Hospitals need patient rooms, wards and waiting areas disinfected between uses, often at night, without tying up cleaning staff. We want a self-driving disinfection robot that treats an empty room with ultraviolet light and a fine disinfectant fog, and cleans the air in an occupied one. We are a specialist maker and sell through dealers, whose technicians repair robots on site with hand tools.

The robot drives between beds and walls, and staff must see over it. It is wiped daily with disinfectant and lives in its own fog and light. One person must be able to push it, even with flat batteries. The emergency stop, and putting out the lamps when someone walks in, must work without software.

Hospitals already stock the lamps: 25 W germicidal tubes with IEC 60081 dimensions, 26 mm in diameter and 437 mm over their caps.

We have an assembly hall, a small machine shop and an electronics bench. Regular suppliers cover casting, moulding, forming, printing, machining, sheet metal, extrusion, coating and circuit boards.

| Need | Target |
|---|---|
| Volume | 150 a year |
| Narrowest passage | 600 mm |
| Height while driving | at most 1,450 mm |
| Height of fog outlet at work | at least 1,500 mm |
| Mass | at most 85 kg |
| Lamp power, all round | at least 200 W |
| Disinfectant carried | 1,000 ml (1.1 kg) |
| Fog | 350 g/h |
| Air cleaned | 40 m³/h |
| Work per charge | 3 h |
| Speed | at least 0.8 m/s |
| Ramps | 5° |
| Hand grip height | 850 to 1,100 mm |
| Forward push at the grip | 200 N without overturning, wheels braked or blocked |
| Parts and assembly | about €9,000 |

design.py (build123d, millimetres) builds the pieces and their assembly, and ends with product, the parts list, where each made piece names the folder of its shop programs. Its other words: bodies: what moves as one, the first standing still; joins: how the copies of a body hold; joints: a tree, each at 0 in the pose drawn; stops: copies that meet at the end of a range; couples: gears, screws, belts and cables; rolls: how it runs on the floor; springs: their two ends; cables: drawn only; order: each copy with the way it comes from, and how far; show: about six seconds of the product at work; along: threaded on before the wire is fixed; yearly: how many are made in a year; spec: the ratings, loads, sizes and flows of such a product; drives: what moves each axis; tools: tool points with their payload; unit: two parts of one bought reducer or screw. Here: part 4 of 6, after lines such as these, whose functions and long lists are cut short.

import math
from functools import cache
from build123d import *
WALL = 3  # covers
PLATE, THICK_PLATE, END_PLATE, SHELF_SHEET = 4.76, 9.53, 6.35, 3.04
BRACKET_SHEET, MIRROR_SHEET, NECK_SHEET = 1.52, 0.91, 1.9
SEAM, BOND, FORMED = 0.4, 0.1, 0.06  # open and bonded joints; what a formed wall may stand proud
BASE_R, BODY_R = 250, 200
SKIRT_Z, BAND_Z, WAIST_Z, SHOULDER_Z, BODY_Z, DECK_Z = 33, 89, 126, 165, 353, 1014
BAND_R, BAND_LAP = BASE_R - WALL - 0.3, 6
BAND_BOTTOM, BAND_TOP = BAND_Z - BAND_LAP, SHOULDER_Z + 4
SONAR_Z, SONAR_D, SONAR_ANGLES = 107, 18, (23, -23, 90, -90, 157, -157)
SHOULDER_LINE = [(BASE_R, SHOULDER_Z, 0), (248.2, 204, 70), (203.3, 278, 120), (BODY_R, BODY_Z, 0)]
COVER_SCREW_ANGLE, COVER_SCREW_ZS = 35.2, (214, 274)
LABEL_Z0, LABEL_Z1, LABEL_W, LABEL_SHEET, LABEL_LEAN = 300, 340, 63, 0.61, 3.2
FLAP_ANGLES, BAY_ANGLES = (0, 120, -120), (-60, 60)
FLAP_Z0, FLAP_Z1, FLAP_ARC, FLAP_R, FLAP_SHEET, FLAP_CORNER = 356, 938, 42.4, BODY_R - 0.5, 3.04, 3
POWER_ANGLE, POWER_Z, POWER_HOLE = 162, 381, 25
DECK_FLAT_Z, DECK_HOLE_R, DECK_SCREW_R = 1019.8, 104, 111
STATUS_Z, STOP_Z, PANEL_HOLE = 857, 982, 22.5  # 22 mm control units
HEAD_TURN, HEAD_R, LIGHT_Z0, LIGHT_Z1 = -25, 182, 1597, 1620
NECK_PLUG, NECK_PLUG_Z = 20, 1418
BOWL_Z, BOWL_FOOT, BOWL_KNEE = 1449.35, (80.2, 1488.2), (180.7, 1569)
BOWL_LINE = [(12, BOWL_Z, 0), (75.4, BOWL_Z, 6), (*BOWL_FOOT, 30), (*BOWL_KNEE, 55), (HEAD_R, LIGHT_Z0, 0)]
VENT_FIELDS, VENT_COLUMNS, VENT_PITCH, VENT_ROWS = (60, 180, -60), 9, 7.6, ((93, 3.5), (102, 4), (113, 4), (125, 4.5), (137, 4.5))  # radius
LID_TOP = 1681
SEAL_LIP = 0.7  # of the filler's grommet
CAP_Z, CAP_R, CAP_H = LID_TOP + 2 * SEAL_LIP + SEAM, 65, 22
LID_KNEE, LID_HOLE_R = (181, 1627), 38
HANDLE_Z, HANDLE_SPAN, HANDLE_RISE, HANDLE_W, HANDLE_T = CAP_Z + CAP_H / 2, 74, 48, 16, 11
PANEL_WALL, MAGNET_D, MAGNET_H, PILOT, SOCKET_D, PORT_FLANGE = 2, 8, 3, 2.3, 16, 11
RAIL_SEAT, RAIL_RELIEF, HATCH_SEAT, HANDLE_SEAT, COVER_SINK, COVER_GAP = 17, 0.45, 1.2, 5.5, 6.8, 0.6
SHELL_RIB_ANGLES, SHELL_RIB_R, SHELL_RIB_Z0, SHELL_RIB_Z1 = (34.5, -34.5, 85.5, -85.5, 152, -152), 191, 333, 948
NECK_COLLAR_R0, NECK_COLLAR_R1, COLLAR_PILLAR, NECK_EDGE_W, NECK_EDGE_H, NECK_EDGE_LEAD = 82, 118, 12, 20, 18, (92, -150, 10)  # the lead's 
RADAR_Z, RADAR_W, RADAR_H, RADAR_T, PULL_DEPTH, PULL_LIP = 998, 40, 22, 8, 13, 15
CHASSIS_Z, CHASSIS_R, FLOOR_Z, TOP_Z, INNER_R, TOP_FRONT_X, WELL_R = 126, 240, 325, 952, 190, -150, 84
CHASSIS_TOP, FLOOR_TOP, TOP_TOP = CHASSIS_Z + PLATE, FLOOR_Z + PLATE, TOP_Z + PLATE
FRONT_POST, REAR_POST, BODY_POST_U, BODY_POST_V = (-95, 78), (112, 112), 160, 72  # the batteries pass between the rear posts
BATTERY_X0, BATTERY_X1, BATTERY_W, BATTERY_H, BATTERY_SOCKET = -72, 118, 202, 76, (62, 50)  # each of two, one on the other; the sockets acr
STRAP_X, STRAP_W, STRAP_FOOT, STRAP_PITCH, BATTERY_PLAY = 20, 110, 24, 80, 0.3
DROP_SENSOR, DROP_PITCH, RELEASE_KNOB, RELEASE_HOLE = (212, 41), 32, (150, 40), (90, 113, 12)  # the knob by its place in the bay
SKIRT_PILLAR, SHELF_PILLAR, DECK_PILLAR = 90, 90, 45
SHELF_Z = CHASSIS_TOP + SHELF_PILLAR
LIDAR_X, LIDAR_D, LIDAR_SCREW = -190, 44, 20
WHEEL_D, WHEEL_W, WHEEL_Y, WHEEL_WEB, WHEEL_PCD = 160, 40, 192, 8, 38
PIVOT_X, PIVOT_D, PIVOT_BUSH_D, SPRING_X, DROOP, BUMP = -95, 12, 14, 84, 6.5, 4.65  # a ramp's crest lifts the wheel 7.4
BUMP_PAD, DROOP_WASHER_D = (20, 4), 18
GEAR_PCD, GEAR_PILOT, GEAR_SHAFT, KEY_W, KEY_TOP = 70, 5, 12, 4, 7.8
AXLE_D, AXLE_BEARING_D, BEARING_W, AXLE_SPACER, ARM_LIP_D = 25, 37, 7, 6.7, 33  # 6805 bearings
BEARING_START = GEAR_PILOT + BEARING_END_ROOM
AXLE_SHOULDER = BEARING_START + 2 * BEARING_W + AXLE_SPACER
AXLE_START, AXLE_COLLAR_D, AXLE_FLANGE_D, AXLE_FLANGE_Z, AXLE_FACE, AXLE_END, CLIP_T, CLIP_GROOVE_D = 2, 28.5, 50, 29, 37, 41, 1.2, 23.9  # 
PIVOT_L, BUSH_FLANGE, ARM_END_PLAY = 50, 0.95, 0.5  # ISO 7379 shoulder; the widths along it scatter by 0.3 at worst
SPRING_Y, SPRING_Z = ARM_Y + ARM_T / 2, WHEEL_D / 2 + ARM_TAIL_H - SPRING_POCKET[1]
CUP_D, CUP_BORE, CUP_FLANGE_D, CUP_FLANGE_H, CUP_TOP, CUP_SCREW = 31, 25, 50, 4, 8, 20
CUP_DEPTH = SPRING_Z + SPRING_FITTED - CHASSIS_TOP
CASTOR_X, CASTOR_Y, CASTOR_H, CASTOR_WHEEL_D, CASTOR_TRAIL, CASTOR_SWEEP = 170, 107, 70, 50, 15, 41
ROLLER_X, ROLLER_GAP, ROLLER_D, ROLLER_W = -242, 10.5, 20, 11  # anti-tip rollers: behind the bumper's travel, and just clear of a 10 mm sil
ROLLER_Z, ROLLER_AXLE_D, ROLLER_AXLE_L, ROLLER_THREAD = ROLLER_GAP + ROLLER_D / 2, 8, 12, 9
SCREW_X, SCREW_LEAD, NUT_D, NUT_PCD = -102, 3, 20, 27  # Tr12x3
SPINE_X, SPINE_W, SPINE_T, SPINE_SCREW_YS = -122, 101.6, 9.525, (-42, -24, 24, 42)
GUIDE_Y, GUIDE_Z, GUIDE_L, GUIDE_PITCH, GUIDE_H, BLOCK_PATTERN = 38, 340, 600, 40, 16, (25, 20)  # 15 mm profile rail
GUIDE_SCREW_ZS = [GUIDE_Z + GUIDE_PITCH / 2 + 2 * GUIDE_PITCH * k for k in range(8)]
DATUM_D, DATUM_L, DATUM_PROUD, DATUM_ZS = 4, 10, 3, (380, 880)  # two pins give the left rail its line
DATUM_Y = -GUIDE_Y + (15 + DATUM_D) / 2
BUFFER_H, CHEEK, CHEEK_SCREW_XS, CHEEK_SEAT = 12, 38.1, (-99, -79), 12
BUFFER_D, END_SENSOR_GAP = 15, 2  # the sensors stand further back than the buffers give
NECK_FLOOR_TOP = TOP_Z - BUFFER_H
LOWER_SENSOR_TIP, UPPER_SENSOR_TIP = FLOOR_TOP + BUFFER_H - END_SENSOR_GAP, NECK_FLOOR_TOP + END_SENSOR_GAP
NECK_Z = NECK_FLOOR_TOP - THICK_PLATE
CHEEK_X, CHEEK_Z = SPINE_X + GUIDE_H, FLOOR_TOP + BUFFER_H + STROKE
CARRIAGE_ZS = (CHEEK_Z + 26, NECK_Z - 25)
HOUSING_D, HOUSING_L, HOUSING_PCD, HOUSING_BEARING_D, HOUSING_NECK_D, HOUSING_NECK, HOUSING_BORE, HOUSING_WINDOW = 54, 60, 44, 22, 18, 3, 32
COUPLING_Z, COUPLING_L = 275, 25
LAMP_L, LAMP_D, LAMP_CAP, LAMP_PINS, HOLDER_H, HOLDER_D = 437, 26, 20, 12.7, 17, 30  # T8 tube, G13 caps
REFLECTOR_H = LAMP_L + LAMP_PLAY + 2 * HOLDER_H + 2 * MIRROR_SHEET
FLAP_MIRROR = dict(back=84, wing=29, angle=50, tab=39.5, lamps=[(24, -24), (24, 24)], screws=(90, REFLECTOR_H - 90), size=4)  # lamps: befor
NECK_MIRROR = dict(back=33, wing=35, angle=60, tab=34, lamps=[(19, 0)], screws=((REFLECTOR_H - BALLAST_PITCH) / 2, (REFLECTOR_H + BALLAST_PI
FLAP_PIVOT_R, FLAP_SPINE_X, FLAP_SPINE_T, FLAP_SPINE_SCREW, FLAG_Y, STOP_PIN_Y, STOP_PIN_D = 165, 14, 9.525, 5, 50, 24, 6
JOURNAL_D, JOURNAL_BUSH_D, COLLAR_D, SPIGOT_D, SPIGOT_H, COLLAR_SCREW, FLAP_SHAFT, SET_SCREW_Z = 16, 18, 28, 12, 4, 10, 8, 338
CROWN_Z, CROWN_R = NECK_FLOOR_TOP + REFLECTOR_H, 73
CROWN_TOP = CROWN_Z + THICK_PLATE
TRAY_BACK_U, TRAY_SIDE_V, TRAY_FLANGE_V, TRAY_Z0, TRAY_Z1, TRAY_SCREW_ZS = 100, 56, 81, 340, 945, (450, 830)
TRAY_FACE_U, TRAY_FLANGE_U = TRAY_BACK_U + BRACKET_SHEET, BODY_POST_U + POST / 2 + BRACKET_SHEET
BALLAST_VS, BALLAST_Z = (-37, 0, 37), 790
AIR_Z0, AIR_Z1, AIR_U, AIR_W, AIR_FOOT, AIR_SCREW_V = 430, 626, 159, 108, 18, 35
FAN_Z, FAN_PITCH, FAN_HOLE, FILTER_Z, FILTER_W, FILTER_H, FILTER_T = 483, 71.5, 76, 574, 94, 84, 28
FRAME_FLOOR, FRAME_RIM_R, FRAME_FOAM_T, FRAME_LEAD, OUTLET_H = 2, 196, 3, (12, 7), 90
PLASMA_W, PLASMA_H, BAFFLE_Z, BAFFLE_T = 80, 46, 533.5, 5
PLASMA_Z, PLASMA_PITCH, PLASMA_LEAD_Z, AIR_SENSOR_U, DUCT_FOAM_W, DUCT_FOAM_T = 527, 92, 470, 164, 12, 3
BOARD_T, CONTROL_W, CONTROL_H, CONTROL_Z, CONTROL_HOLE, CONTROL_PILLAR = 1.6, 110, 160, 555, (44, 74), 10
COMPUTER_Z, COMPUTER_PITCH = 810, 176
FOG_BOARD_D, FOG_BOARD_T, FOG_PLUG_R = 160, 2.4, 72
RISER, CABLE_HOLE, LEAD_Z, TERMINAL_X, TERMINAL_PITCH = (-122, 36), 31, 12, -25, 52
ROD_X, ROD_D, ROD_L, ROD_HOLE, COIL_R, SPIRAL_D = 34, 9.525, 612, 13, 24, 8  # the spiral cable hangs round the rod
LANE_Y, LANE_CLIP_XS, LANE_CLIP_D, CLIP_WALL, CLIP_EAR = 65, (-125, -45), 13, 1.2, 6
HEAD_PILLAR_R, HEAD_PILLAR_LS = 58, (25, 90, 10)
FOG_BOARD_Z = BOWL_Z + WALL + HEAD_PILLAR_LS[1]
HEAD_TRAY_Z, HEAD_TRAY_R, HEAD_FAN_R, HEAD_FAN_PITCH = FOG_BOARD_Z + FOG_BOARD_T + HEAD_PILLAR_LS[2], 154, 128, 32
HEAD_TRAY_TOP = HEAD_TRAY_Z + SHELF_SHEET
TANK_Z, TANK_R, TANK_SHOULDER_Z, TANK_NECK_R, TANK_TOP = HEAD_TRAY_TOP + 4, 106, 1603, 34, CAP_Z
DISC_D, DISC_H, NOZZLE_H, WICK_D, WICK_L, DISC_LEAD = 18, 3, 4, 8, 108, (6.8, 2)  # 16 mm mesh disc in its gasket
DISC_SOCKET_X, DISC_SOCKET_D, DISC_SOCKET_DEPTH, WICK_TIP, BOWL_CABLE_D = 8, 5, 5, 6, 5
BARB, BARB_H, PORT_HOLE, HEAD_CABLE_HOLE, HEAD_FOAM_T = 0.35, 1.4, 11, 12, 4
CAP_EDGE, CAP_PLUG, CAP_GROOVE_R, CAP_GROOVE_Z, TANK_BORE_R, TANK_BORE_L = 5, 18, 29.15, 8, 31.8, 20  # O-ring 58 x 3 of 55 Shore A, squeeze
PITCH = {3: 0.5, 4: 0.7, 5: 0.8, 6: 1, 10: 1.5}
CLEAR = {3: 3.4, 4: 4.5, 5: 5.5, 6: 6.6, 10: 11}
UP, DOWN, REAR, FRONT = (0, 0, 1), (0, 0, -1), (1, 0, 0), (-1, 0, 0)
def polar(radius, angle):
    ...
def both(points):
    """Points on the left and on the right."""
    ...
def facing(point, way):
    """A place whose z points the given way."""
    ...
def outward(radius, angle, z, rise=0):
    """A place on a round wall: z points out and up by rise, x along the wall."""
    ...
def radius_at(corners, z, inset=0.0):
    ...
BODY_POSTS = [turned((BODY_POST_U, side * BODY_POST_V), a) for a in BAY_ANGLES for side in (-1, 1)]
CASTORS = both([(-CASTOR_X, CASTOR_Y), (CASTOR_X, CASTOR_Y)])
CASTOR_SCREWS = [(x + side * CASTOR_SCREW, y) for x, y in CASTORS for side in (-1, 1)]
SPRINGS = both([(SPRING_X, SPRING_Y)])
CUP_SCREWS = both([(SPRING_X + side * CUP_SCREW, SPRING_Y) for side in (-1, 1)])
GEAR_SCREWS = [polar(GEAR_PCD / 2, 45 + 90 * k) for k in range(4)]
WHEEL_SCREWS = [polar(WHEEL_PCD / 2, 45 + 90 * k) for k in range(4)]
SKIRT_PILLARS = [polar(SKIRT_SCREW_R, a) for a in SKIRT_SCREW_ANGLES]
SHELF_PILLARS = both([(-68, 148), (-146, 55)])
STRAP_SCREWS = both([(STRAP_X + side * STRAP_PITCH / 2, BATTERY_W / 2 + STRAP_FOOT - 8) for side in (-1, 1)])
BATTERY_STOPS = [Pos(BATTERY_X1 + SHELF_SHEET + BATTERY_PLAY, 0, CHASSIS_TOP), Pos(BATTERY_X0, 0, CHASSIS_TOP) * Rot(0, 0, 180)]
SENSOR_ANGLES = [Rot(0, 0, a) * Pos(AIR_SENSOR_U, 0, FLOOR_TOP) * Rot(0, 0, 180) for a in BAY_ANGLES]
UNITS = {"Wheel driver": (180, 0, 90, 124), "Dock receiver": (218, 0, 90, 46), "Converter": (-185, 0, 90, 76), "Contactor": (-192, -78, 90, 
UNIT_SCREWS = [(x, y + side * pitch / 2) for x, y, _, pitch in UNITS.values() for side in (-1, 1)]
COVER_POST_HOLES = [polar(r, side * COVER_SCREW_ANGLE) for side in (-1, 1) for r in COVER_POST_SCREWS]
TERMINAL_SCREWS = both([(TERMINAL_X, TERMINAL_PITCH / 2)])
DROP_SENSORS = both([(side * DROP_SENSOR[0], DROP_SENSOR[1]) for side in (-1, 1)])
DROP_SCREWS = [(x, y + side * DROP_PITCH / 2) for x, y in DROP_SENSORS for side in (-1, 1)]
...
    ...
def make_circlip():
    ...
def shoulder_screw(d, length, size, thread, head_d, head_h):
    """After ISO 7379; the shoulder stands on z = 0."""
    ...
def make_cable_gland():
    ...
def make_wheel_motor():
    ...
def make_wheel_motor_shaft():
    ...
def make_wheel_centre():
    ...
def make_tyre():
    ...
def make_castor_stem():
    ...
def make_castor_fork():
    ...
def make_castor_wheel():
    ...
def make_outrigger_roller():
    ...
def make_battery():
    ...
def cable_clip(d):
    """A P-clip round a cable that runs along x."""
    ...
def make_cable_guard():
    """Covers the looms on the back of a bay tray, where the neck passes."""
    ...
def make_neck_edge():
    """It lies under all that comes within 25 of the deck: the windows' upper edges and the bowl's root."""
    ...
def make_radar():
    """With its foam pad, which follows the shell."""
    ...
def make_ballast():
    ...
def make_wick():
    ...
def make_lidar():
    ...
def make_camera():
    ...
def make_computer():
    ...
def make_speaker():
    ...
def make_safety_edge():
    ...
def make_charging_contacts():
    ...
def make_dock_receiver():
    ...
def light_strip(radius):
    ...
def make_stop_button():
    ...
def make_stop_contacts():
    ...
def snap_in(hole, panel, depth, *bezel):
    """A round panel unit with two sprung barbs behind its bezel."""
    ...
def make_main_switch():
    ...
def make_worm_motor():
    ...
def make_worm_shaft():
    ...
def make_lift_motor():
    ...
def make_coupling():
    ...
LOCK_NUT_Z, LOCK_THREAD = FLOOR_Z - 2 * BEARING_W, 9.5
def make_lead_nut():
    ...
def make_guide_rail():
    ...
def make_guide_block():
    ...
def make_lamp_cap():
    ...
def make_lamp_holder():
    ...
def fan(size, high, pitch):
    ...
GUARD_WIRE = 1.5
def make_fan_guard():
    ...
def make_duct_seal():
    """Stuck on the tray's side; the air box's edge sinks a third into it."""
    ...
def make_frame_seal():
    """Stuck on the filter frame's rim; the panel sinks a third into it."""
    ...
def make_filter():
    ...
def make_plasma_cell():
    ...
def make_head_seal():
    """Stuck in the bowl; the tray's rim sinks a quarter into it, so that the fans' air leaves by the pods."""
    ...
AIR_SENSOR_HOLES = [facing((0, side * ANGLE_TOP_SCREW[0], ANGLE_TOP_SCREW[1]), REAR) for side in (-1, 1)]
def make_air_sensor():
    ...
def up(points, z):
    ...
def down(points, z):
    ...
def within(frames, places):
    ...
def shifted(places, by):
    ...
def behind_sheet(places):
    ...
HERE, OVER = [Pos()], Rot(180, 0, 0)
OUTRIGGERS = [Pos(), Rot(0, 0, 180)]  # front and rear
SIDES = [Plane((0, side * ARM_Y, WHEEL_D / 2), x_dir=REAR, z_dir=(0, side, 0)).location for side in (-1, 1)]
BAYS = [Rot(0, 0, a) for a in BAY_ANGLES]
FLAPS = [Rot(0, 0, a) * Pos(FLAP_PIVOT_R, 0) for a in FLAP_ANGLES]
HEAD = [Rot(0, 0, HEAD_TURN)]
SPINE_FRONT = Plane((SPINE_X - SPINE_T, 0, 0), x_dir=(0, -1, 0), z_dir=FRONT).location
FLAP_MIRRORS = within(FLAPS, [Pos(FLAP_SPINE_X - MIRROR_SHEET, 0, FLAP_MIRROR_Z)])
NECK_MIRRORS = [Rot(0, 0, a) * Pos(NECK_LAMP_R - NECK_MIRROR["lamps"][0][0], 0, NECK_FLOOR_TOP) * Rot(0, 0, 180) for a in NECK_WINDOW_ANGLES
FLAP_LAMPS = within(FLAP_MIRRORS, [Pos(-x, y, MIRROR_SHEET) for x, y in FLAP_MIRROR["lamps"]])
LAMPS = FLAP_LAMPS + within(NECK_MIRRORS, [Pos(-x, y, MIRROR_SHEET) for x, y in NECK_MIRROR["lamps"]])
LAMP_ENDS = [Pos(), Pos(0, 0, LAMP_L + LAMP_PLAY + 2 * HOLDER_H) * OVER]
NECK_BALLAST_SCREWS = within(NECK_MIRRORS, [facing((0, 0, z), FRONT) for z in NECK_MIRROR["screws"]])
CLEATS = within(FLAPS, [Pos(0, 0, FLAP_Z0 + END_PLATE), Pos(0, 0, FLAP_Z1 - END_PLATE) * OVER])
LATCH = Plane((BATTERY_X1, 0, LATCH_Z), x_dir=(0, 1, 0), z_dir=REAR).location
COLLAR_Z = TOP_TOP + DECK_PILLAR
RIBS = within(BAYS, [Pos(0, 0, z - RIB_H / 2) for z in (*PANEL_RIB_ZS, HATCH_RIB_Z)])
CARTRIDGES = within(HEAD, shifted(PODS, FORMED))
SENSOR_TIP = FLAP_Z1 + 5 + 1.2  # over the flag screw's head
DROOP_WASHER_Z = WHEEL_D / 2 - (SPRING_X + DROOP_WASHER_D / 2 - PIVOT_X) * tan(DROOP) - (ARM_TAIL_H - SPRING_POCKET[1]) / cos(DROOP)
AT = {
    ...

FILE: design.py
    "Axle bearing outer": within(SIDES, [Pos(0, 0, AXLE_SHOULDER - BEARING_W), Pos(0, 0, BEARING_START)]),
    "Axle bearing inner": within(SIDES, [Pos(0, 0, AXLE_SHOULDER - BEARING_W), Pos(0, 0, BEARING_START)]),
    "Axle spacer": shifted(SIDES, BEARING_START + BEARING_W),
    "Axle": SIDES,
    "Circlip": shifted(SIDES, BEARING_START - CLIP_T),
    "Wheel motor": SIDES,
    "Wheel motor shaft": SIDES,
    "Axle set screw": within(SIDES, [AXLE_SET_HOLE * Pos(0, 0, KEY_TOP - 0.3 + 10 - AXLE_FLANGE_D / 2)]),
    "Gearhead screw": within(SIDES, down(GEAR_SCREWS, -8)),
    "Wheel centre": SIDES,
    "Tyre": SIDES,
    "Wheel screw": within(SIDES, up(WHEEL_SCREWS, AXLE_FACE + WHEEL_WEB)),
    "Suspension spring": up(SPRINGS, SPRING_Z),
    "Spring cup": up(SPRINGS, CHASSIS_TOP),
    "Cup screw": up(CUP_SCREWS, CHASSIS_TOP + CUP_FLANGE_H),
    "Droop rod": up(SPRINGS, CHASSIS_TOP + CUP_DEPTH + CUP_TOP + 7),
    "Rod nut": within(up(SPRINGS, CHASSIS_TOP + CUP_DEPTH), [OVER, Pos(0, 0, CUP_TOP)]),
    "Droop washer": down(SPRINGS, DROOP_WASHER_Z),
    "Droop nut": down(SPRINGS, DROOP_WASHER_Z - 1.6),
    "Castor post": up(CASTORS, CASTOR_H),
    "Castor screw": up(CASTOR_SCREWS, CHASSIS_TOP - 0.05),
    "Castor stem": up(CASTORS, 0),
    "Castor fork": up(CASTORS, 0),
    "Castor wheel": [Pos(x + CASTOR_TRAIL, y, CASTOR_WHEEL_D / 2) * Rot(90, 0, 0) for x, y in CASTORS],
    "Outrigger": OUTRIGGERS,
    "Outrigger screw": within(OUTRIGGERS, OUTRIGGER_HOLES),
    "Outrigger roller": within(OUTRIGGERS, shifted(ROLLER_AXLES, (ROLLER_AXLE_L - ROLLER_W) / 2)),
    "Roller screw": within(OUTRIGGERS, ROLLER_AXLES),
    # supply and sensors in the base
    "Battery": [Pos(BATTERY_X0, 0, CHASSIS_TOP + k * BATTERY_H) for k in range(2)],
    "Battery latch": [LATCH],
    "Latch screw": within([LATCH], up(LATCH_HOLES, SHELF_SHEET)),

    "Battery strap": up([(STRAP_X, 0)], CHASSIS_TOP),
    "Angle": BATTERY_STOPS + SENSOR_ANGLES,
    "Battery screw": up(STRAP_SCREWS + angle_screws(BATTERY_STOPS), CHASSIS_TOP + BRACKET_SHEET),
    **{name: [Pos(x, y, CHASSIS_TOP) * Rot(0, 0, turn)] for name, (x, y, turn, _) in UNITS.items()},
    "Unit screw": up(UNIT_SCREWS, CHASSIS_TOP + 3),
    "Drop sensor": [at * Rot(0, 0, 90) for at in down(DROP_SENSORS, CHASSIS_Z)],
    "Drop sensor screw": down(DROP_SCREWS, CHASSIS_Z - 3),
    "Cover post": [Rot(0, 0, side * COVER_SCREW_ANGLE) for side in (-1, 1)],
    "Cover post screw": down(COVER_POST_HOLES, CHASSIS_Z),
    "Shelf pillar": up(SHELF_PILLARS, CHASSIS_TOP),
    "Lidar shelf": up([(0, 0)], SHELF_Z),
    "Lidar": up([(LIDAR_X, 0)], SHELF_Z),
    "Lidar screw": up(LIDAR_SCREWS, SHELF_Z + SHELF_SHEET),
    "Slot wall": up([(0, 0)], SHELF_Z + SHELF_SHEET),
    "Roof pillar": up(SHELF_PILLARS, SHELF_Z + SHELF_SHEET),
    "Slot roof": up([(0, 0)], SHELF_Z + SHELF_SHEET + SLOT_H),
    "Roof screw": up(SHELF_PILLARS, SHELF_Z + 2 * SHELF_SHEET + SLOT_H),
    # floor of the body, with the flap and lift drives
    "Floor plate": up([(0, 0)], FLOOR_Z),
    "Flap bush": up(FLAP_PIVOTS, FLOOR_TOP) + down(FLAP_PIVOTS, TOP_Z),
    "Flap motor": shifted(FLAPS, FLOOR_Z),
    "Flap motor shaft": shifted(FLAPS, FLOOR_Z),
    "Flap motor screw": up(WORM_HOLES, FLOOR_TOP),
    "Screw housing": up([(SCREW_X, 0)], FLOOR_Z - HOUSING_L),
    "Screw bearing outer": [Pos(SCREW_X, 0, FLOOR_Z - k * BEARING_W) for k in (2, 1)],
    "Screw bearing inner": [Pos(SCREW_X, 0, FLOOR_Z - k * BEARING_W) for k in (2, 1)],
    "Housing screw": within([Pos(SCREW_X, 0)], up(HOUSING_SCREWS, FLOOR_TOP) + down(HOUSING_SCREWS, FLOOR_Z - HOUSING_L - 4)),
    "Lead screw": up([(SCREW_X, 0)], 0),
    "Lead nut": up([(SCREW_X, 0)], NECK_Z),
    "Bearing nut": down([(SCREW_X, 0)], LOCK_NUT_Z),
    "Coupling": up([(SCREW_X, 0)], COUPLING_Z),
    "Lift motor": up([(SCREW_X, 0)], FLOOR_Z - HOUSING_L),
    "Lift motor shaft": up([(SCREW_X, 0)], FLOOR_Z - HOUSING_L),
    "Buffer": up(LOWER_BUFFERS, FLOOR_TOP) + down(UPPER_BUFFERS, TOP_Z),
    "End sensor": down([LOWER_SENSOR], LOWER_SENSOR_TIP) + up([UPPER_SENSOR], UPPER_SENSOR_TIP) + up(FLAP_SENSORS, SENSOR_TIP),
    "Sensor nut": down([LOWER_SENSOR], FLOOR_Z) + up([LOWER_SENSOR], FLOOR_TOP) + up([UPPER_SENSOR] + FLAP_SENSORS, TOP_TOP) + down([UPPER_SENSOR] + FLAP_SENSORS, TOP_Z),
    "Terminal block": [Pos(TERMINAL_X, 0, FLOOR_TOP) * Rot(0, 0, 90), Pos(TERMINAL_X, 0, NECK_Z) * Rot(180, 0, 90)],
    "Terminal screw": up(TERMINAL_SCREWS, FLOOR_TOP + 3) + down(TERMINAL_SCREWS, NECK_Z - 3),
    "Loom clip": LANE_CLIPS,
    "Spiral clip": SPIRAL_CLIPS,
    "Clip screw": LANE_CLIP_SCREWS + SPIRAL_CLIP_SCREWS,
    "Cable rod": up([(ROD_X, 0)], FLOOR_TOP),
    "Cable rod screw": down([(ROD_X, 0)], FLOOR_Z),
    "Brake release": up(RELEASE_KNOBS, FLOOR_TOP),
    "Speaker bracket": BAYS,
    "Speaker nut": within(BAYS, behind_sheet(SPEAKER_NUTS)),
    "Speaker bracket screw": down(SPEAKER_SCREWS, FLOOR_Z - BRACKET_SHEET),
    "Speaker": within(BAYS, [SPEAKER_SEAT]),
    "Speaker screw": within(BAYS, shifted(SPEAKER_NUTS, 2)),
    # frame of the body and lift
    "Body post": within(BAYS, up(both([(BODY_POST_U, BODY_POST_V)]), FLOOR_TOP)),
    "Body post screw": down(BODY_POSTS, FLOOR_Z) + up(BODY_POSTS, TOP_TOP),
    "Lift spine": up([(SPINE_X - SPINE_T / 2, 0)], FLOOR_TOP),
    "Spine screw": down(SPINE_SCREWS, FLOOR_Z) + up(SPINE_SCREWS, TOP_TOP),
    "Datum pin": [facing((SPINE_X + DATUM_PROUD - DATUM_L, DATUM_Y, z), REAR) for z in DATUM_ZS],
    "Guide rail": up(both([(SPINE_X, GUIDE_Y)]), GUIDE_Z),
    "Guide block": [Pos(x, y, z) for x, y in both([(SPINE_X, GUIDE_Y)]) for z in CARRIAGE_ZS],
    "Guide screw": [facing((x, y, z), REAR) for x, y in both([(SPINE_X + 5.5, GUIDE_Y)]) for z in GUIDE_SCREW_ZS],
    "Carriage cheek": up(both([(CHEEK_X + CHEEK / 2, GUIDE_Y)]), CHEEK_Z),
    "Carriage screw": [facing((CHEEK_X + CHEEK_SEAT + 0.5, side * GUIDE_Y + y, z), REAR) for side in (-1, 1) for y, z in CARRIAGE_SCREWS],
    "Top plate": up([(0, 0)], TOP_Z),
    "Top bearing outer": up([(SCREW_X, 0)], TOP_TOP),
    "Top bearing inner": up([(SCREW_X, 0)], TOP_TOP - 5.5),
    "Rail anchor": [Rot(0, 0, a) for a in ANCHOR_ANGLES],
    "Anchor screw": up(ANCHOR_SCREWS, TOP_TOP + ANCHOR_H),
    "Deck pillar": up(DECK_PILLARS, TOP_TOP),
    "Computer": [SPINE_FRONT * Pos(0, COMPUTER_Z)],
    "Computer screw": within([SPINE_FRONT], up(COMPUTER_SCREWS, 3)),
    "Board pillar": within([SPINE_FRONT * Pos(0, CONTROL_Z)], up(CONTROL_SCREWS, 0)),
    "Control board": [SPINE_FRONT * Pos(0, CONTROL_Z, CONTROL_PILLAR)],
    "Board screw": within([SPINE_FRONT * Pos(0, CONTROL_Z)], up(CONTROL_SCREWS, CONTROL_PILLAR + BOARD_T)),
    # side bays
    "Bay tray": BAYS,
    "Cable guard": BAYS,
    "Tray nut": within(BAYS, behind_sheet(in_bay(TRAY_NUTS, TRAY_FACE_U))),
    "Tray grommet": within(BAYS, in_bay(TRAY_CABLE_HOLES, TRAY_FACE_U)),
    "Duct grommet": within(BAYS, in_bay([(0, PLASMA_LEAD_Z)], TRAY_FACE_U)),
    "Duct seal": within(BAYS, up(both([(0, TRAY_SIDE_V - DUCT_FOAM_T / 2)]), 0)),
    "Tray screw": within(BAYS, in_bay(TRAY_SCREWS, TRAY_FLANGE_U)),
    "Ballast": within(BAYS, [at * Rot(0, 0, 90) for at in in_bay([(v, BALLAST_Z) for v in BALLAST_VS], TRAY_FACE_U)]),
    "Plasma cell": within(BAYS, in_bay([(0, PLASMA_Z)], TRAY_FACE_U)),
    "Cell baffle": shifted(BAYS, BAFFLE_Z),
    "Bay unit screw": within(BAYS, in_bay(BALLAST_SCREWS + PLASMA_SCREWS, TRAY_FACE_U + 2)),
    "Air box": BAYS,
    "Air box nut": within(BAYS, behind_sheet(in_bay(FAN_SCREWS, AIR_U))),
    "Air box screw": within(BAYS, in_bay(AIR_SCREWS, TRAY_FACE_U + BRACKET_SHEET)),
    "Air fan": within(BAYS, in_bay([(0, FAN_Z)], AIR_U + FRAME_FLOOR)),
    "Finger guard": within(BAYS, in_bay([(0, FAN_Z)], AIR_U + FRAME_FLOOR + 25)),
    "Air fan screw": within(BAYS, in_bay(FAN_SCREWS, AIR_U + FRAME_FLOOR + 25 + GUARD_WIRE)),
    "Filter frame": within(BAYS, in_bay([(0, FILTER_Z)], AIR_U)),
    "Frame seal": within(BAYS, in_bay([(0, FILTER_Z)], AIR_U)),
    "Filter": within(BAYS, in_bay([(0, FILTER_Z)], AIR_U + FRAME_FLOOR)),
    "Dust sensor": SENSOR_ANGLES[:1],
    "Gas sensor": SENSOR_ANGLES[1:],
    "Air sensor screw": within(SENSOR_ANGLES, shifted(AIR_SENSOR_HOLES, BRACKET_SHEET)),
    "Sensor angle screw": up(angle_screws(SENSOR_ANGLES), FLOOR_TOP + BRACKET_SHEET),
    # lamp flaps
    "Flap plate": within(FLAPS, [Pos(0, 0, FLAP_Z0), Pos(0, 0, FLAP_Z1 - END_PLATE)]),
    "Flap spine": within(FLAPS, [Pos(FLAP_SPINE_X + FLAP_SPINE_T / 2, 0, FLAP_Z0 + END_PLATE)]),
    "Flap spine screw": within(FLAPS, down(FLAP_SPINE_SCREWS, FLAP_Z0) + up(FLAP_SPINE_SCREWS, FLAP_Z1)),
    "Lower pivot": within(FLAPS, down([(0, 0)], FLAP_Z0)),
    "Upper pivot": shifted(FLAPS, FLAP_Z1),
    "Collar screw": within(FLAPS, up(COLLAR_SCREWS, FLAP_Z0 + END_PLATE) + down(COLLAR_SCREWS, FLAP_Z1 - END_PLATE)),
    "Set screw": within(FLAPS, [facing((FLAP_SHAFT / 2 - 0.5 + 10, 0, SET_SCREW_Z), REAR)]),
    "Stop pin": within(FLAPS, up([(0, STOP_PIN_Y)], FLAP_Z1 - END_PLATE)),
    "Flag screw": within(FLAPS, up([(0, FLAG_Y)], FLAP_Z1)),
    "Flap reflector": FLAP_MIRRORS,
    "Reflector screw": within(FLAP_MIRRORS, [facing((0, 0, z), FRONT) for z in FLAP_MIRROR["screws"]]),
    "Lead grommet": [mirror * facing((0, y, z), FRONT) for mirrors, kind in ((FLAP_MIRRORS, FLAP_MIRROR), (NECK_MIRRORS, NECK_MIRROR))
                     for mirror in mirrors for _, y in kind["lamps"] for z in (LEAD_Z, REFLECTOR_H - LEAD_Z)],
    "Pivot liner": shifted(FLAPS, FLAP_Z1 + sum(UPPER_PIVOT)),
    "Lamp holder": within(LAMPS, LAMP_ENDS),
    "Flap holder screw": within(FLAP_LAMPS, [at * OVER for at in shifted(LAMP_ENDS, -MIRROR_SHEET)]),
    "Lamp tube": shifted(LAMPS, HOLDER_H + LAMP_CAP),
    "Lamp cap": within(LAMPS, [Pos(0, 0, HOLDER_H), Pos(0, 0, HOLDER_H + LAMP_L) * OVER]),
    "Flap": [Rot(0, 0, a) for a in FLAP_ANGLES],
    "Flap cleat": CLEATS,
    "Cleat screw": within(CLEATS, up(CLEAT_SCREWS, THICK_PLATE - 0.05)),
    # neck
    "Neck floor": up([(0, 0)], NECK_Z),
    "Cheek screw": up(CHEEK_SCREWS, NECK_FLOOR_TOP),
    "Lead nut screw": up(NUT_SCREWS, NECK_FLOOR_TOP),
    "Neck post": up(NECK_POSTS, NECK_FLOOR_TOP),
    "Neck post screw": down(NECK_POSTS, NECK_Z) + up(NECK_POSTS, CROWN_TOP),
    "Neck reflector": NECK_MIRRORS,
    "Neck ballast": within(NECK_MIRRORS, [Plane((MIRROR_SHEET, 0, REFLECTOR_H / 2), x_dir=UP, z_dir=REAR).location]),
    "Neck ballast screw": NECK_BALLAST_SCREWS,
    "Neck ballast nut": [at * OVER for at in shifted(NECK_BALLAST_SCREWS, -MIRROR_SHEET - 2)],
    "Neck holder screw": down(NECK_LAMPS, NECK_Z) + up(NECK_LAMPS, CROWN_TOP),
    "Neck crown": up([(0, 0)], CROWN_Z),
    "Neck tube": HERE,
    "Neck plug": shifted(HEAD, NECK_PLUG_Z),
    "Neck screw": NECK_SCREWS,
    # head
    "Bowl pillar": within(HEAD, up(HEAD_PILLARS, CROWN_TOP)),
    "Bowl": HEAD,
    "Bowl grommet": up([(0, 0)], BOWL_Z + WALL),
    "Hatch ledge": HEAD,
    "Head hatch": HEAD,
    "Hatch screw": within(HEAD, shifted(HEAD_HATCH_SCREWS, -HATCH_SEAT)),
    "Head seal": HEAD,
    "Light band": HEAD,
    "Head light": shifted(HEAD, LIGHT_Z0 + 6),
    "Head pillar": within(HEAD, up(HEAD_PILLARS, BOWL_Z + WALL)),
    "Fog board": within(HEAD, down([(0, 0)], FOG_BOARD_Z + FOG_BOARD_T)),
    "Tray pillar": within(HEAD, up(HEAD_PILLARS, FOG_BOARD_Z + FOG_BOARD_T)),
    "Head tray": shifted(HEAD, HEAD_TRAY_Z),
    "Head grommet": within(HEAD, up(HEAD_CABLE_HOLES, HEAD_TRAY_TOP)),
    "Head tray screw": within(HEAD, up(HEAD_PILLARS, HEAD_TRAY_TOP)),
    "Fog fan": within(HEAD, [Rot(0, 0, a) * Pos(HEAD_FAN_R, 0, HEAD_TRAY_TOP) for a in VENT_FIELDS]),
    "Fog fan screw": within(HEAD, up(HEAD_FAN_SCREWS, HEAD_TRAY_TOP + 20)),
    "Tank pad": within(HEAD, down([polar(85, a) for a in FLAP_ANGLES], HEAD_TRAY_TOP)),
    "Level sensor": within(HEAD, up([(0, 0)], HEAD_TRAY_TOP)),
    "Reservoir": HEAD,
    "Port seal": within(HEAD, TANK_PORTS),
    "Lid stay": within(HEAD, [Rot(0, 0, a) for a in FLAP_ANGLES]),
    "Stay screw": within(HEAD, up(STAY_SCREWS, HEAD_TRAY_TOP + 4)),
    "Lid": HEAD,
    "Filler seal": up([(0, 0)], LID_TOP),
    "Lid screw": within(HEAD, shifted(LID_SCREWS, FORMED)),
    "Atomiser seat": CARTRIDGES,
    "Seat seal": shifted(CARTRIDGES, -sum(SEAT_GROOVE) / 2),
    "Atomiser socket": within(CARTRIDGES, [DISC_SOCKET]),
    "Wick": shifted(CARTRIDGES, SEAT_FLOOR - WICK_L),
    "Atomiser disc": shifted(CARTRIDGES, SEAT_FLOOR),
    "Nozzle": shifted(CARTRIDGES, SEAT_FLOOR + DISC_H),
    "Cap": up([(0, 0)], CAP_Z),
    "Cap seal": up([(0, 0)], CAP_Z - CAP_GROOVE_Z - 2),
    "Handle": up([(0, 0)], HANDLE_Z),
    "Handle washer": within([Pos(0, 0, CAP_Z)], shifted(HANDLE_PIVOTS, HANDLE_SPAN + HANDLE_T / 2 + 0.5 - HANDLE_SEAT - CAP_R)),
    "Handle screw": within([Pos(0, 0, CAP_Z)], HANDLE_PIVOTS),
    # covers
    "Skirt pillar": down(SKIRT_PILLARS, CHASSIS_Z),
    "Skirt": HERE,
    "Skirt washer": down(SKIRT_PILLARS, SKIRT_Z),
    "Skirt screw": down(SKIRT_PILLARS, SKIRT_Z - 0.8),
    "Sensor band": HERE,
    "Waist ring": HERE,
    "Sonar": [outward(BAND_R, a, SONAR_Z) for a in SONAR_ANGLES],
    "Charging contacts": HERE,
    "Floor light": up([(0, 0)], BAND_BOTTOM + 0.5),
    "Safety edge": [Rot(0, 0, a) for a in (0, 180)],
    "Shoulder": HERE,
    "Body shell": HERE,
    "Radar": [Rot(0, 0, a) * Pos(0, 0, RADAR_Z) for a in FLAP_ANGLES],
    "Rating plate": [Pos(radius_at(SHOULDER_LINE, LABEL_Z0) + 0.05, 0, LABEL_Z0) * Rot(0, -LABEL_LEAN, 0) * Pos(-LABEL_R, 0)],
    "Shell rib": [Rot(0, 0, a) for a in SHELL_RIB_ANGLES],
    "Console bridge": HERE,
    "Console": HERE,
    "Camera bracket": HERE,
    "Camera": HERE,
    "Camera screw": CAMERA_SCREWS,
    "Console screw": shifted(CONSOLE_SCREWS, FORMED),
    "Status light": [STATUS_AT],
    "Hood": HERE,
    "Stop button": [STOP_AT],
    "Stop contacts": [STOP_AT],
    "Power button": [outward(BODY_R, POWER_ANGLE, POWER_Z)],
    "Push rail": HERE,
    "Rail end screw": shifted(RAIL_END_SCREWS, RAIL_SEAT),
    "Rail middle screw": shifted(RAIL_MID_SCREWS, RAIL_SEAT),
    "Service cover": HERE,
    "Port well": HERE,
    "Main switch": [PORT_SWITCH],
    "Charging socket": [PORT_SOCKET],
    "Cover screw": COVER_SCREWS,
    "Port lid": HERE,
    "Port magnet": shifted(PORT_MAGNETS, -MAGNET_H) + shifted(PORT_MAGNETS, 0),
    "Filter panel": BAYS,
    "Panel pull": BAYS,
    "Sensor hatch": BAYS,
    "Panel rib": RIBS,
    "Panel magnet": within(RIBS, shifted(RIB_MAGNETS, -MAGNET_H)),
    "Neck collar": up([(0, 0)], COLLAR_Z),
    "Neck edge": up([(0, 0)], COLLAR_Z + SHELF_SHEET),
    "Collar pillar": up(DECK_PILLARS, COLLAR_Z + SHELF_SHEET),
    "Deck": HERE,
    "Deck screw": up(DECK_PILLARS, DECK_FLAT_Z),
}


if __name__ == "__main__":
    assembly = Compound(children=[
        *[at * make_chassis() for at in AT["Chassis"]],  # Chassis
        *[at * grommet(CABLE_HOLE - 3, CABLE_HOLE, PLATE, 0.7) for at in AT["Grommet"]],  # Grommet
        *[at * grommet(7, RELEASE_HOLE[2], PLATE, 0.7) for at in AT["Release grommet"]],  # Release grommet
        *[at * make_cable_gland() for at in AT["Cable gland"]],  # Cable gland
        *[at * make_base_post() for at in AT["Base post"]],  # Base post
        *[at * cap_screw(6, 16) for at in AT["Base post screw"]],  # Base post screw
        *[at * make_pivot_block() for at in AT["Pivot block"]],  # Pivot block

        *[at * cap_screw(6, 16) for at in AT["Block screw"]],  # Block screw
        *[at * pad(*BUMP_PAD) for at in AT["Bump pad"]],  # Bump pad
        *[at * make_swing_arm() for at in AT["Swing arm"]],  # Swing arm
        *[at * flanged(PIVOT_D + 0.04, PIVOT_BUSH_D + 0.06, 9, 20, BUSH_FLANGE) for at in AT["Arm bush"]],  # Arm bush
        *[at * shoulder_screw(PIVOT_D, PIVOT_L, 10, 16, 18, 9) for at in AT["Pivot screw"]],  # Pivot screw
        *[at * ring(29.3, AXLE_BEARING_D, BEARING_W) for at in AT["Axle bearing outer"]],  # Axle bearing outer
        *[at * ring(AXLE_D, 28.8, BEARING_W) for at in AT["Axle bearing inner"]],  # Axle bearing inner
        *[at * make_axle_spacer() for at in AT["Axle spacer"]],  # Axle spacer
        *[at * make_axle() for at in AT["Axle"]],  # Axle
        *[at * make_circlip() for at in AT["Circlip"]],  # Circlip
        *[at * make_wheel_motor() for at in AT["Wheel motor"]],  # Wheel motor
        *[at * make_wheel_motor_shaft() for at in AT["Wheel motor shaft"]],  # Wheel motor shaft
        *[at * set_screw(4, 10) for at in AT["Axle set screw"]],  # Axle set screw
        *[at * cap_screw(5, 16) for at in AT["Gearhead screw"]],  # Gearhead screw
        *[at * make_wheel_centre() for at in AT["Wheel centre"]],  # Wheel centre
        *[at * make_tyre() for at in AT["Tyre"]],  # Tyre
        *[at * cap_screw(5, 16) for at in AT["Wheel screw"]],  # Wheel screw
        *[at * make_spring() for at in AT["Suspension spring"]],  # Suspension spring
        *[at * make_spring_cup() for at in AT["Spring cup"]],  # Spring cup
        *[at * cap_screw(4, 8) for at in AT["Cup screw"]],  # Cup screw
        *[at * stepped((6, -150, 0)) for at in AT["Droop rod"]],  # Droop rod
        *[at * nut(6, 10, 5.2) for at in AT["Rod nut"]],  # Rod nut
        *[at * ring(6.4, DROOP_WASHER_D, 1.6) for at in AT["Droop washer"]],  # Droop washer
        *[at * nut(6, 10, 5.2, 1.8) for at in AT["Droop nut"]],  # Droop nut
        *[at * make_castor_post() for at in AT["Castor post"]],  # Castor post
        *[at * flat_screw(6, 16) for at in AT["Castor screw"]],  # Castor screw
        *[at * make_castor_stem() for at in AT["Castor stem"]],  # Castor stem
        *[at * make_castor_fork() for at in AT["Castor fork"]],  # Castor fork
        *[at * make_castor_wheel() for at in AT["Castor wheel"]],  # Castor wheel
        *[at * make_outrigger() for at in AT["Outrigger"]],  # Outrigger
        *[at * cap_screw(5, 25) for at in AT["Outrigger screw"]],  # Outrigger screw
        *[at * make_outrigger_roller() for at in AT["Outrigger roller"]],  # Outrigger roller
        *[at * shoulder_screw(ROLLER_AXLE_D, ROLLER_AXLE_L, 6, ROLLER_THREAD, 13, 6) for at in AT["Roller screw"]],  # Roller screw
        *[at * make_battery() for at in AT["Battery"]],  # Battery
        *[at * make_battery_latch() for at in AT["Battery latch"]],  # Battery latch
        *[at * cap_screw(5, 10) for at in AT["Latch screw"]],  # Latch screw
        *[at * make_battery_strap() for at in AT["Battery strap"]],  # Battery strap
        *[at * make_angle() for at in AT["Angle"]],  # Angle
        *[at * button_screw(4, 6) for at in AT["Battery screw"]],  # Battery screw
        *[at * boxed(110, 56, 32, 124, ribs=6) for at in AT["Wheel driver"]],  # Wheel driver
        *[at * make_dock_receiver() for at in AT["Dock receiver"]],  # Dock receiver
        *[at * boxed(62, 60, 30, 76, ribs=7) for at in AT["Converter"]],  # Converter
        *[at * boxed(42, 40, 52, 56) for at in AT["Contactor"]],  # Contactor
        *[at * boxed(42, 50, 32, 56) for at in AT["Fuse block"]],  # Fuse block
        *[at * cap_screw(4, 8) for at in AT["Unit screw"]],  # Unit screw
        *[at * boxed(22, 14, 10, DROP_PITCH) for at in AT["Drop sensor"]],  # Drop sensor
        *[at * button_screw(4, 6) for at in AT["Drop sensor screw"]],  # Drop sensor screw
        *[at * make_cover_post() for at in AT["Cover post"]],  # Cover post
        *[at * cap_screw(4, 12) for at in AT["Cover post screw"]],  # Cover post screw
        *[at * pillar(4, SHELF_PILLAR) for at in AT["Shelf pillar"]],  # Shelf pillar
        *[at * make_lidar_shelf() for at in AT["Lidar shelf"]],  # Lidar shelf
        *[at * make_lidar() for at in AT["Lidar"]],  # Lidar
        *[at * button_screw(3, 8) for at in AT["Lidar screw"]],  # Lidar screw
        *[at * make_slot_wall() for at in AT["Slot wall"]],  # Slot wall
        *[at * pillar(4, SLOT_H) for at in AT["Roof pillar"]],  # Roof pillar
        *[at * make_slot_roof() for at in AT["Slot roof"]],  # Slot roof
        *[at * button_screw(4, 10) for at in AT["Roof screw"]],  # Roof screw
        *[at * make_floor_plate() for at in AT["Floor plate"]],  # Floor plate
        *[at * flanged(JOURNAL_D + 0.02, JOURNAL_BUSH_D + 0.06, 4.5, 24, 1) for at in AT["Flap bush"]],  # Flap bush
        *[at * make_worm_motor() for at in AT["Flap motor"]],  # Flap motor
        *[at * make_worm_shaft() for at in AT["Flap motor shaft"]],  # Flap motor shaft
        *[at * cap_screw(4, 10) for at in AT["Flap motor screw"]],  # Flap motor screw
        *[at * make_screw_housing() for at in AT["Screw housing"]],  # Screw housing
        *[at * ring(13.06, HOUSING_BEARING_D, BEARING_W) for at in AT["Screw bearing outer"]],  # Screw bearing outer
        *[at * ring(8, 12.5, BEARING_W) for at in AT["Screw bearing inner"]],  # Screw bearing inner
        *[at * cap_screw(4, 12) for at in AT["Housing screw"]],  # Housing screw
        *[at * stepped((6, COUPLING_Z + 14, LOCK_NUT_Z - LOCK_THREAD), (8, LOCK_NUT_Z - LOCK_THREAD, FLOOR_Z), (12, FLOOR_Z, TOP_Z - 2), (7.98, TOP_Z - 2, TOP_TOP + 3)) for at in AT["Lead screw"]],  # Lead screw
        *[at * make_lead_nut() for at in AT["Lead nut"]],  # Lead nut
        *[at * nut(8, 13, 6, 2) for at in AT["Bearing nut"]],  # Bearing nut
        *[at * make_coupling() for at in AT["Coupling"]],  # Coupling
        *[at * make_lift_motor() for at in AT["Lift motor"]],  # Lift motor
        *[at * stepped((8, -6, 20)) for at in AT["Lift motor shaft"]],  # Lift motor shaft
        *[at * stepped((4, -5, 0), (BUFFER_D, 0, BUFFER_H)) for at in AT["Buffer"]],  # Buffer
        *[at * stepped((8, 0, 30)) for at in AT["End sensor"]],  # End sensor
        *[at * nut(8, 13, 4) for at in AT["Sensor nut"]],  # Sensor nut
        *[at * boxed(40, 24, 20, TERMINAL_PITCH) for at in AT["Terminal block"]],  # Terminal block
        *[at * button_screw(4, 8) for at in AT["Terminal screw"]],  # Terminal screw
        *[at * cable_clip(LANE_CLIP_D) for at in AT["Loom clip"]],  # Loom clip
        *[at * cable_clip(SPIRAL_D) for at in AT["Spiral clip"]],  # Spiral clip
        *[at * button_screw(4, 8) for at in AT["Clip screw"]],  # Clip screw
        *[at * make_cable_rod() for at in AT["Cable rod"]],  # Cable rod
        *[at * cap_screw(5, 16) for at in AT["Cable rod screw"]],  # Cable rod screw
        *[at * stepped((10, -14, 0), (14, 0, 5), (6, 5, 32), (18, 32, 44)) for at in AT["Brake release"]],  # Brake release
        *[at * make_speaker_bracket() for at in AT["Speaker bracket"]],  # Speaker bracket
        *[at * clinch_nut() for at in AT["Speaker nut"]],  # Speaker nut
        *[at * button_screw(4, 6) for at in AT["Speaker bracket screw"]],  # Speaker bracket screw
        *[at * make_speaker() for at in AT["Speaker"]],  # Speaker
        *[at * button_screw(3, 5) for at in AT["Speaker screw"]],  # Speaker screw
        *[at * make_body_post() for at in AT["Body post"]],  # Body post
        *[at * cap_screw(6, 16) for at in AT["Body post screw"]],  # Body post screw
        *[at * make_lift_spine() for at in AT["Lift spine"]],  # Lift spine
        *[at * cap_screw(5, 16) for at in AT["Spine screw"]],  # Spine screw
        *[at * dowel(DATUM_D, DATUM_L) for at in AT["Datum pin"]],  # Datum pin
        *[at * make_guide_rail() for at in AT["Guide rail"]],  # Guide rail
        *[at * make_guide_block() for at in AT["Guide block"]],  # Guide block
        *[at * cap_screw(3, 12) for at in AT["Guide screw"]],  # Guide screw
        *[at * make_carriage_cheek() for at in AT["Carriage cheek"]],  # Carriage cheek
        *[at * cap_screw(3, 16) for at in AT["Carriage screw"]],  # Carriage screw
        *[at * make_top_plate() for at in AT["Top plate"]],  # Top plate
        *[at * flanged(13.06, HOUSING_BEARING_D, 5.5, 25, 1.5) for at in AT["Top bearing outer"]],  # Top bearing outer
        *[at * ring(8, 12.5, BEARING_W) for at in AT["Top bearing inner"]],  # Top bearing inner
        *[at * make_rail_anchor() for at in AT["Rail anchor"]],  # Rail anchor
        *[at * cap_screw(4, 30) for at in AT["Anchor screw"]],  # Anchor screw
        *[at * pillar(4, DECK_PILLAR) for at in AT["Deck pillar"]],  # Deck pillar
        *[at * make_computer() for at in AT["Computer"]],  # Computer
        *[at * cap_screw(4, 10) for at in AT["Computer screw"]],  # Computer screw
        *[at * pillar(3, CONTROL_PILLAR) for at in AT["Board pillar"]],  # Board pillar
        *[at * make_control_board() for at in AT["Control board"]],  # Control board
        *[at * button_screw(3, 6) for at in AT["Board screw"]],  # Board screw
        *[at * make_bay_tray() for at in AT["Bay tray"]],  # Bay tray
        *[at * make_cable_guard() for at in AT["Cable guard"]],  # Cable guard
        *[at * grommet(CABLE_HOLE - 3, CABLE_HOLE, BRACKET_SHEET, 0.7) for at in AT["Tray grommet"]],  # Tray grommet
        *[at * grommet(3.1, CLEAR[4], BRACKET_SHEET, 0.4) for at in AT["Duct grommet"]],  # Duct grommet
        *[at * make_duct_seal() for at in AT["Duct seal"]],  # Duct seal
        *[at * clinch_nut() for at in AT["Tray nut"]],  # Tray nut
        *[at * clinch_nut() for at in AT["Air box nut"]],  # Air box nut
        *[at * button_screw(4, 10) for at in AT["Tray screw"]],  # Tray screw
        *[at * make_ballast() for at in AT["Ballast"]],  # Ballast
        *[at * make_plasma_cell() for at in AT["Plasma cell"]],  # Plasma cell
        *[at * make_cell_baffle() for at in AT["Cell baffle"]],  # Cell baffle
        *[at * button_screw(3, 5) for at in AT["Bay unit screw"]],  # Bay unit screw
        *[at * make_air_box() for at in AT["Air box"]],  # Air box
        *[at * button_screw(3, 5) for at in AT["Air box screw"]],  # Air box screw
        *[at * fan(80, 25, FAN_PITCH) for at in AT["Air fan"]],  # Air fan
        *[at * make_fan_guard() for at in AT["Finger guard"]],  # Finger guard
        *[at * cap_screw(3, 35) for at in AT["Air fan screw"]],  # Air fan screw
        *[at * make_filter_frame() for at in AT["Filter frame"]],  # Filter frame
        *[at * make_frame_seal() for at in AT["Frame seal"]],  # Frame seal
        *[at * make_filter() for at in AT["Filter"]],  # Filter
        *[at * make_air_sensor() for at in AT["Dust sensor"]],  # Dust sensor
        *[at * make_air_sensor() for at in AT["Gas sensor"]],  # Gas sensor
        *[at * button_screw(3, 6) for at in AT["Air sensor screw"]],  # Air sensor screw
        *[at * button_screw(4, 6) for at in AT["Sensor angle screw"]],  # Sensor angle screw
        *[at * make_flap_plate() for at in AT["Flap plate"]],  # Flap plate
        *[at * make_flap_spine() for at in AT["Flap spine"]],  # Flap spine
        *[at * cap_screw(4, 16) for at in AT["Flap spine screw"]],  # Flap spine screw
        *[at * make_lower_pivot() for at in AT["Lower pivot"]],  # Lower pivot
        *[at * make_upper_pivot() for at in AT["Upper pivot"]],  # Upper pivot
        *[at * cap_screw(3, 12) for at in AT["Collar screw"]],  # Collar screw
        *[at * set_screw(4, 10) for at in AT["Set screw"]],  # Set screw
        *[at * dowel(STOP_PIN_D, 24) for at in AT["Stop pin"]],  # Stop pin
        *[at * cap_screw(5, 6) for at in AT["Flag screw"]],  # Flag screw
        *[at * make_flap_reflector() for at in AT["Flap reflector"]],  # Flap reflector
        *[at * button_screw(4, 8) for at in AT["Reflector screw"]],  # Reflector screw
        *[at * grommet(3.1, CLEAR[4], MIRROR_SHEET, 0.4) for at in AT["Lead grommet"]],  # Lead grommet
        *[at * flanged(7, PIVOT_BORE + 0.04, END_PLATE + sum(UPPER_PIVOT) + 1, 13.5, 1) for at in AT["Pivot liner"]],  # Pivot liner
        *[at * make_lamp_holder() for at in AT["Lamp holder"]],  # Lamp holder
        *[at * button_screw(3, 6) for at in AT["Flap holder screw"]],  # Flap holder screw
        *[at * ring(LAMP_D - 2.5, LAMP_D - 0.5, LAMP_L - 2 * LAMP_CAP) for at in AT["Lamp tube"]],  # Lamp tube
        *[at * make_lamp_cap() for at in AT["Lamp cap"]],  # Lamp cap
        *[at * make_flap() for at in AT["Flap"]],  # Flap
        *[at * make_flap_cleat() for at in AT["Flap cleat"]],  # Flap cleat
        *[at * flat_screw(4, 16) for at in AT["Cleat screw"]],  # Cleat screw
        *[at * make_neck_floor() for at in AT["Neck floor"]],  # Neck floor
        *[at * cap_screw(5, 20) for at in AT["Cheek screw"]],  # Cheek screw
        *[at * cap_screw(3, 14) for at in AT["Lead nut screw"]],  # Lead nut screw
        *[at * make_neck_post() for at in AT["Neck post"]],  # Neck post
        *[at * cap_screw(6, 20) for at in AT["Neck post screw"]],  # Neck post screw
        *[at * make_neck_reflector() for at in AT["Neck reflector"]],  # Neck reflector
        *[at * make_ballast() for at in AT["Neck ballast"]],  # Neck ballast
        *[at * button_screw(3, 6) for at in AT["Neck ballast screw"]],  # Neck ballast screw
        *[at * nut(3, 5.5, 2.4) for at in AT["Neck ballast nut"]],  # Neck ballast nut
        *[at * cap_screw(3, 16) for at in AT["Neck holder screw"]],  # Neck holder screw
        *[at * make_neck_crown() for at in AT["Neck crown"]],  # Neck crown
        *[at * make_neck_tube() for at in AT["Neck tube"]],  # Neck tube
        *[at * make_neck_plug() for at in AT["Neck plug"]],  # Neck plug
        *[at * button_screw(4, 10) for at in AT["Neck screw"]],  # Neck screw
        *[at * pillar(4, HEAD_PILLAR_LS[0]) for at in AT["Bowl pillar"]],  # Bowl pillar
        *[at * make_bowl() for at in AT["Bowl"]],  # Bowl
        *[at * grommet(BOWL_CABLE_D - 0.2, 2 * BOWL_LINE[0][0], WALL, 2 * SEAL_LIP) for at in AT["Bowl grommet"]],  # Bowl grommet
        *[at * make_hatch_ledge() for at in AT["Hatch ledge"]],  # Hatch ledge
        *[at * make_head_hatch() for at in AT["Head hatch"]],  # Head hatch
        *[at * tapping_screw(9.5) for at in AT["Hatch screw"]],  # Hatch screw
        *[at * make_light_band() for at in AT["Light band"]],  # Light band
        *[at * light_strip(HEAD_R - WALL) for at in AT["Head light"]],  # Head light
        *[at * pillar(4, HEAD_PILLAR_LS[1]) for at in AT["Head pillar"]],  # Head pillar
        *[at * make_fog_board() for at in AT["Fog board"]],  # Fog board
        *[at * pillar(4, HEAD_PILLAR_LS[2]) for at in AT["Tray pillar"]],  # Tray pillar
        *[at * make_head_tray() for at in AT["Head tray"]],  # Head tray
        *[at * button_screw(4, 8) for at in AT["Head tray screw"]],  # Head tray screw
        *[at * fan(40, 20, HEAD_FAN_PITCH) for at in AT["Fog fan"]],  # Fog fan
        *[at * cap_screw(3, 25) for at in AT["Fog fan screw"]],  # Fog fan screw
        *[at * pad(12, 4) for at in AT["Tank pad"]],  # Tank pad
        *[at * ring(0, 28, 3.8) for at in AT["Level sensor"]],  # Level sensor
        *[at * make_reservoir() for at in AT["Reservoir"]],  # Reservoir
        *[at * make_lid_stay() for at in AT["Lid stay"]],  # Lid stay
        *[at * button_screw(3, 8) for at in AT["Stay screw"]],  # Stay screw
        *[at * make_lid() for at in AT["Lid"]],  # Lid
        *[at * grommet(2 * TANK_NECK_R - 0.8, 2 * LID_HOLE_R, WALL, SEAL_LIP) for at in AT["Filler seal"]],  # Filler seal
        *[at * tapping_screw(13) for at in AT["Lid screw"]],  # Lid screw
        *[at * make_atomiser_seat() for at in AT["Atomiser seat"]],  # Atomiser seat
        *[at * o_ring(22.5, 1.5) for at in AT["Seat seal"]],  # Seat seal
        *[at * stepped((DISC_SOCKET_D + 0.2, -DISC_SOCKET_DEPTH, 4)) for at in AT["Atomiser socket"]],  # Atomiser socket
        *[at * make_wick() for at in AT["Wick"]],  # Wick
        *[at * grommet(WICK_D - 0.1, PORT_HOLE, WALL, 0.6) for at in AT["Port seal"]],  # Port seal
        *[at * grommet(7, HEAD_CABLE_HOLE, SHELF_SHEET, 0.7) for at in AT["Head grommet"]],  # Head grommet
        *[at * make_head_seal() for at in AT["Head seal"]],  # Head seal
        *[at * ring(0, DISC_D - 0.05, DISC_H) for at in AT["Atomiser disc"]],  # Atomiser disc
        *[at * make_nozzle() for at in AT["Nozzle"]],  # Nozzle
        *[at * make_cap() for at in AT["Cap"]],  # Cap
        *[at * o_ring(58, 3) for at in AT["Cap seal"]],  # Cap seal
        *[at * make_handle() for at in AT["Handle"]],  # Handle
        *[at * ring(5.3, 10, 0.5) for at in AT["Handle washer"]],  # Handle washer
        *[at * shoulder_screw(5, 10, 4, 8, 9, 4) for at in AT["Handle screw"]],  # Handle screw
        *[at * pillar(4, SKIRT_PILLAR) for at in AT["Skirt pillar"]],  # Skirt pillar
        *[at * make_skirt() for at in AT["Skirt"]],  # Skirt
        *[at * ring(4.3, 9, 0.8) for at in AT["Skirt washer"]],  # Skirt washer
        *[at * cap_screw(4, 10) for at in AT["Skirt screw"]],  # Skirt screw
        *[at * make_sensor_band() for at in AT["Sensor band"]],  # Sensor band
        *[at * make_waist_ring() for at in AT["Waist ring"]],  # Waist ring
        *[at * stepped((SONAR_D - 0.2, -19, 0), (SONAR_D + 0.5, -4, 0), (SONAR_D + 1.4, -5, -WALL - 0.4), (SONAR_D + 3, 0, 1)) for at in AT["Sonar"]],  # Sonar
        *[at * make_charging_contacts() for at in AT["Charging contacts"]],  # Charging contacts
        *[at * light_strip(BAND_R - WALL) for at in AT["Floor light"]],  # Floor light
        *[at * make_safety_edge() for at in AT["Safety edge"]],  # Safety edge
        *[at * make_shoulder() for at in AT["Shoulder"]],  # Shoulder
        *[at * make_body_shell() for at in AT["Body shell"]],  # Body shell
        *[at * make_radar() for at in AT["Radar"]],  # Radar
        *[at * make_rating_plate() for at in AT["Rating plate"]],  # Rating plate
        *[at * make_console() for at in AT["Console"]],  # Console
        *[at * make_shell_rib() for at in AT["Shell rib"]],  # Shell rib
        *[at * make_console_bridge() for at in AT["Console bridge"]],  # Console bridge
        *[at * make_camera_bracket() for at in AT["Camera bracket"]],  # Camera bracket
        *[at * make_camera() for at in AT["Camera"]],  # Camera
        *[at * button_screw(3, 8) for at in AT["Camera screw"]],  # Camera screw
        *[at * tapping_screw(13) for at in AT["Console screw"]],  # Console screw
        *[at * snap_in(PANEL_HOLE, WALL + 0.4, 24, (26, 0, 1.5)) for at in AT["Status light"]],  # Status light
        *[at * make_hood() for at in AT["Hood"]],  # Hood
        *[at * make_stop_button() for at in AT["Stop button"]],  # Stop button
        *[at * make_stop_contacts() for at in AT["Stop contacts"]],  # Stop contacts
        *[at * snap_in(POWER_HOLE, WALL + 0.15, 28, (33, 0, 2), (22, 2, 3)) for at in AT["Power button"]],  # Power button
        *[at * make_push_rail() for at in AT["Push rail"]],  # Push rail
        *[at * flat_screw(5, 30) for at in AT["Rail end screw"]],  # Rail end screw
        *[at * flat_screw(3, 30) for at in AT["Rail middle screw"]],  # Rail middle screw
        *[at * make_service_cover() for at in AT["Service cover"]],  # Service cover
        *[at * make_port_well() for at in AT["Port well"]],  # Port well
        *[at * make_main_switch() for at in AT["Main switch"]],  # Main switch
        *[at * snap_in(SOCKET_D, PANEL_WALL + 0.1, 18, (19, 0, 4)) for at in AT["Charging socket"]],  # Charging socket
        *[at * flat_screw(3, 10) for at in AT["Cover screw"]],  # Cover screw
        *[at * make_port_lid() for at in AT["Port lid"]],  # Port lid
        *[at * ring(0, MAGNET_D, MAGNET_H) for at in AT["Port magnet"]],  # Port magnet
        *[at * make_filter_panel() for at in AT["Filter panel"]],  # Filter panel
        *[at * make_panel_pull() for at in AT["Panel pull"]],  # Panel pull
        *[at * make_sensor_hatch() for at in AT["Sensor hatch"]],  # Sensor hatch
        *[at * make_panel_rib() for at in AT["Panel rib"]],  # Panel rib
        *[at * ring(0, MAGNET_D, MAGNET_H) for at in AT["Panel magnet"]],  # Panel magnet
        *[at * make_neck_collar() for at in AT["Neck collar"]],  # Neck collar
        *[at * make_neck_edge() for at in AT["Neck edge"]],  # Neck edge
        *[at * pillar(4, COLLAR_PILLAR) for at in AT["Collar pillar"]],  # Collar pillar
        *[at * make_deck() for at in AT["Deck"]],  # Deck
        *[at * button_screw(4, 10) for at in AT["Deck screw"]],  # Deck screw
    ])


# ======== the product
STEEL, GALVANISED, ALU, SHEET_ALU, MIRROR = "mild steel S235", "galvanised steel DX51D", "aluminium 6061-T6", "aluminium 5052-H32", "aluminium 1050-H14"
WHITE, GREY, BLACK = "#f3f4f5 paint", "#8d9394 paint", "black plastic"
WHEEL_MOTOR = "brushless geared motor 24 V 100 W, 26:1, with encoder and power-off brake with release lever"
FLAP_MOTOR = "self-locking worm-geared motor 24 V 10 W, 8 rpm"
LIFT_MOTOR = "geared DC motor 24 V 45 W, 10:1, 600 rpm, with encoder"
LEAD_SCREW = "lead screw Tr12x3 with machined ends and flanged nut"
GUIDE = "miniature profile rail 15 x 600 with two blocks"
DRIVE_WHEEL, CASTOR = "polyurethane drive wheel 160 x 40", "swivel castor 50 mm with M10 stem, trail 15, 40 kg"
LAMP, STOP = "germicidal UV-C tube T8 G13 25 W, low ozone", "latching emergency stop button 22 mm, two break contacts 24 V 6 A"
BALLAST = "electronic ballast 24 V DC for one 25 W germicidal tube, with enable input"
THREAD_PITCH = {**PITCH, 8: 1, 22: 1}


def made(material, finish, **more):
    return {"material": material, "finish": finish, **more}


def bought(name, finish, material, grams, *threads, **more):
    return {"bought": name, "finish": finish, "material": material, "grams": grams, **({"threads": list(threads)} if threads else {}), **more}


def stud(size, z0, z1):
    return {"male": True, "d": size, "pitch": THREAD_PITCH[size], "from": [0, 0, z0], "to": [0, 0, z1]}


def sockets(size, depth, places):
    return [{"male": False, "d": size, "pitch": THREAD_PITCH[size], "from": at.position, "to": (at * Pos(0, 0, -depth)).position} for at in places]


def hex_pillar(size, length):
    return bought(f"hexagon pillar M{size} x {length}, male-female", "zinc steel", "steel", round(0.02 * size * size * length),
                  stud(size, 0, -2 * size), *sockets(size, pillar_thread(size, length), [Pos(0, 0, length)]))


def every(*names):
    return [f"{name}-{k + 1}" for name in names for k in range(len(AT[name]))]


def share(k, of, *names):
    """Of each name's copies, those of the k-th of several like modules."""
    return [copy for name in names for copy in every(name)[k * len(AT[name]) // of:(k + 1) * len(AT[name]) // of]]


def place_of(copy):
    name, _, number = copy.rpartition("-")
    return AT[name][int(number) - 1]


def put(copies, way=UP, travel=60, **more):
    return [{"put": [copies] if isinstance(copies, str) else copies, "from": way, "travel": travel, **more}]


def along(copies, travel=40, sign=1):
    """Each copy goes in along its own axis; those that lie alike share a step."""
    steps = {}
    for copy in copies:
        steps.setdefault(tuple(round(sign * v, 5) + 0.0 for v in place_of(copy).z_axis.direction), []).append(copy)
    return [{"put": some, "from": way, "travel": travel} for way, some in steps.items()]
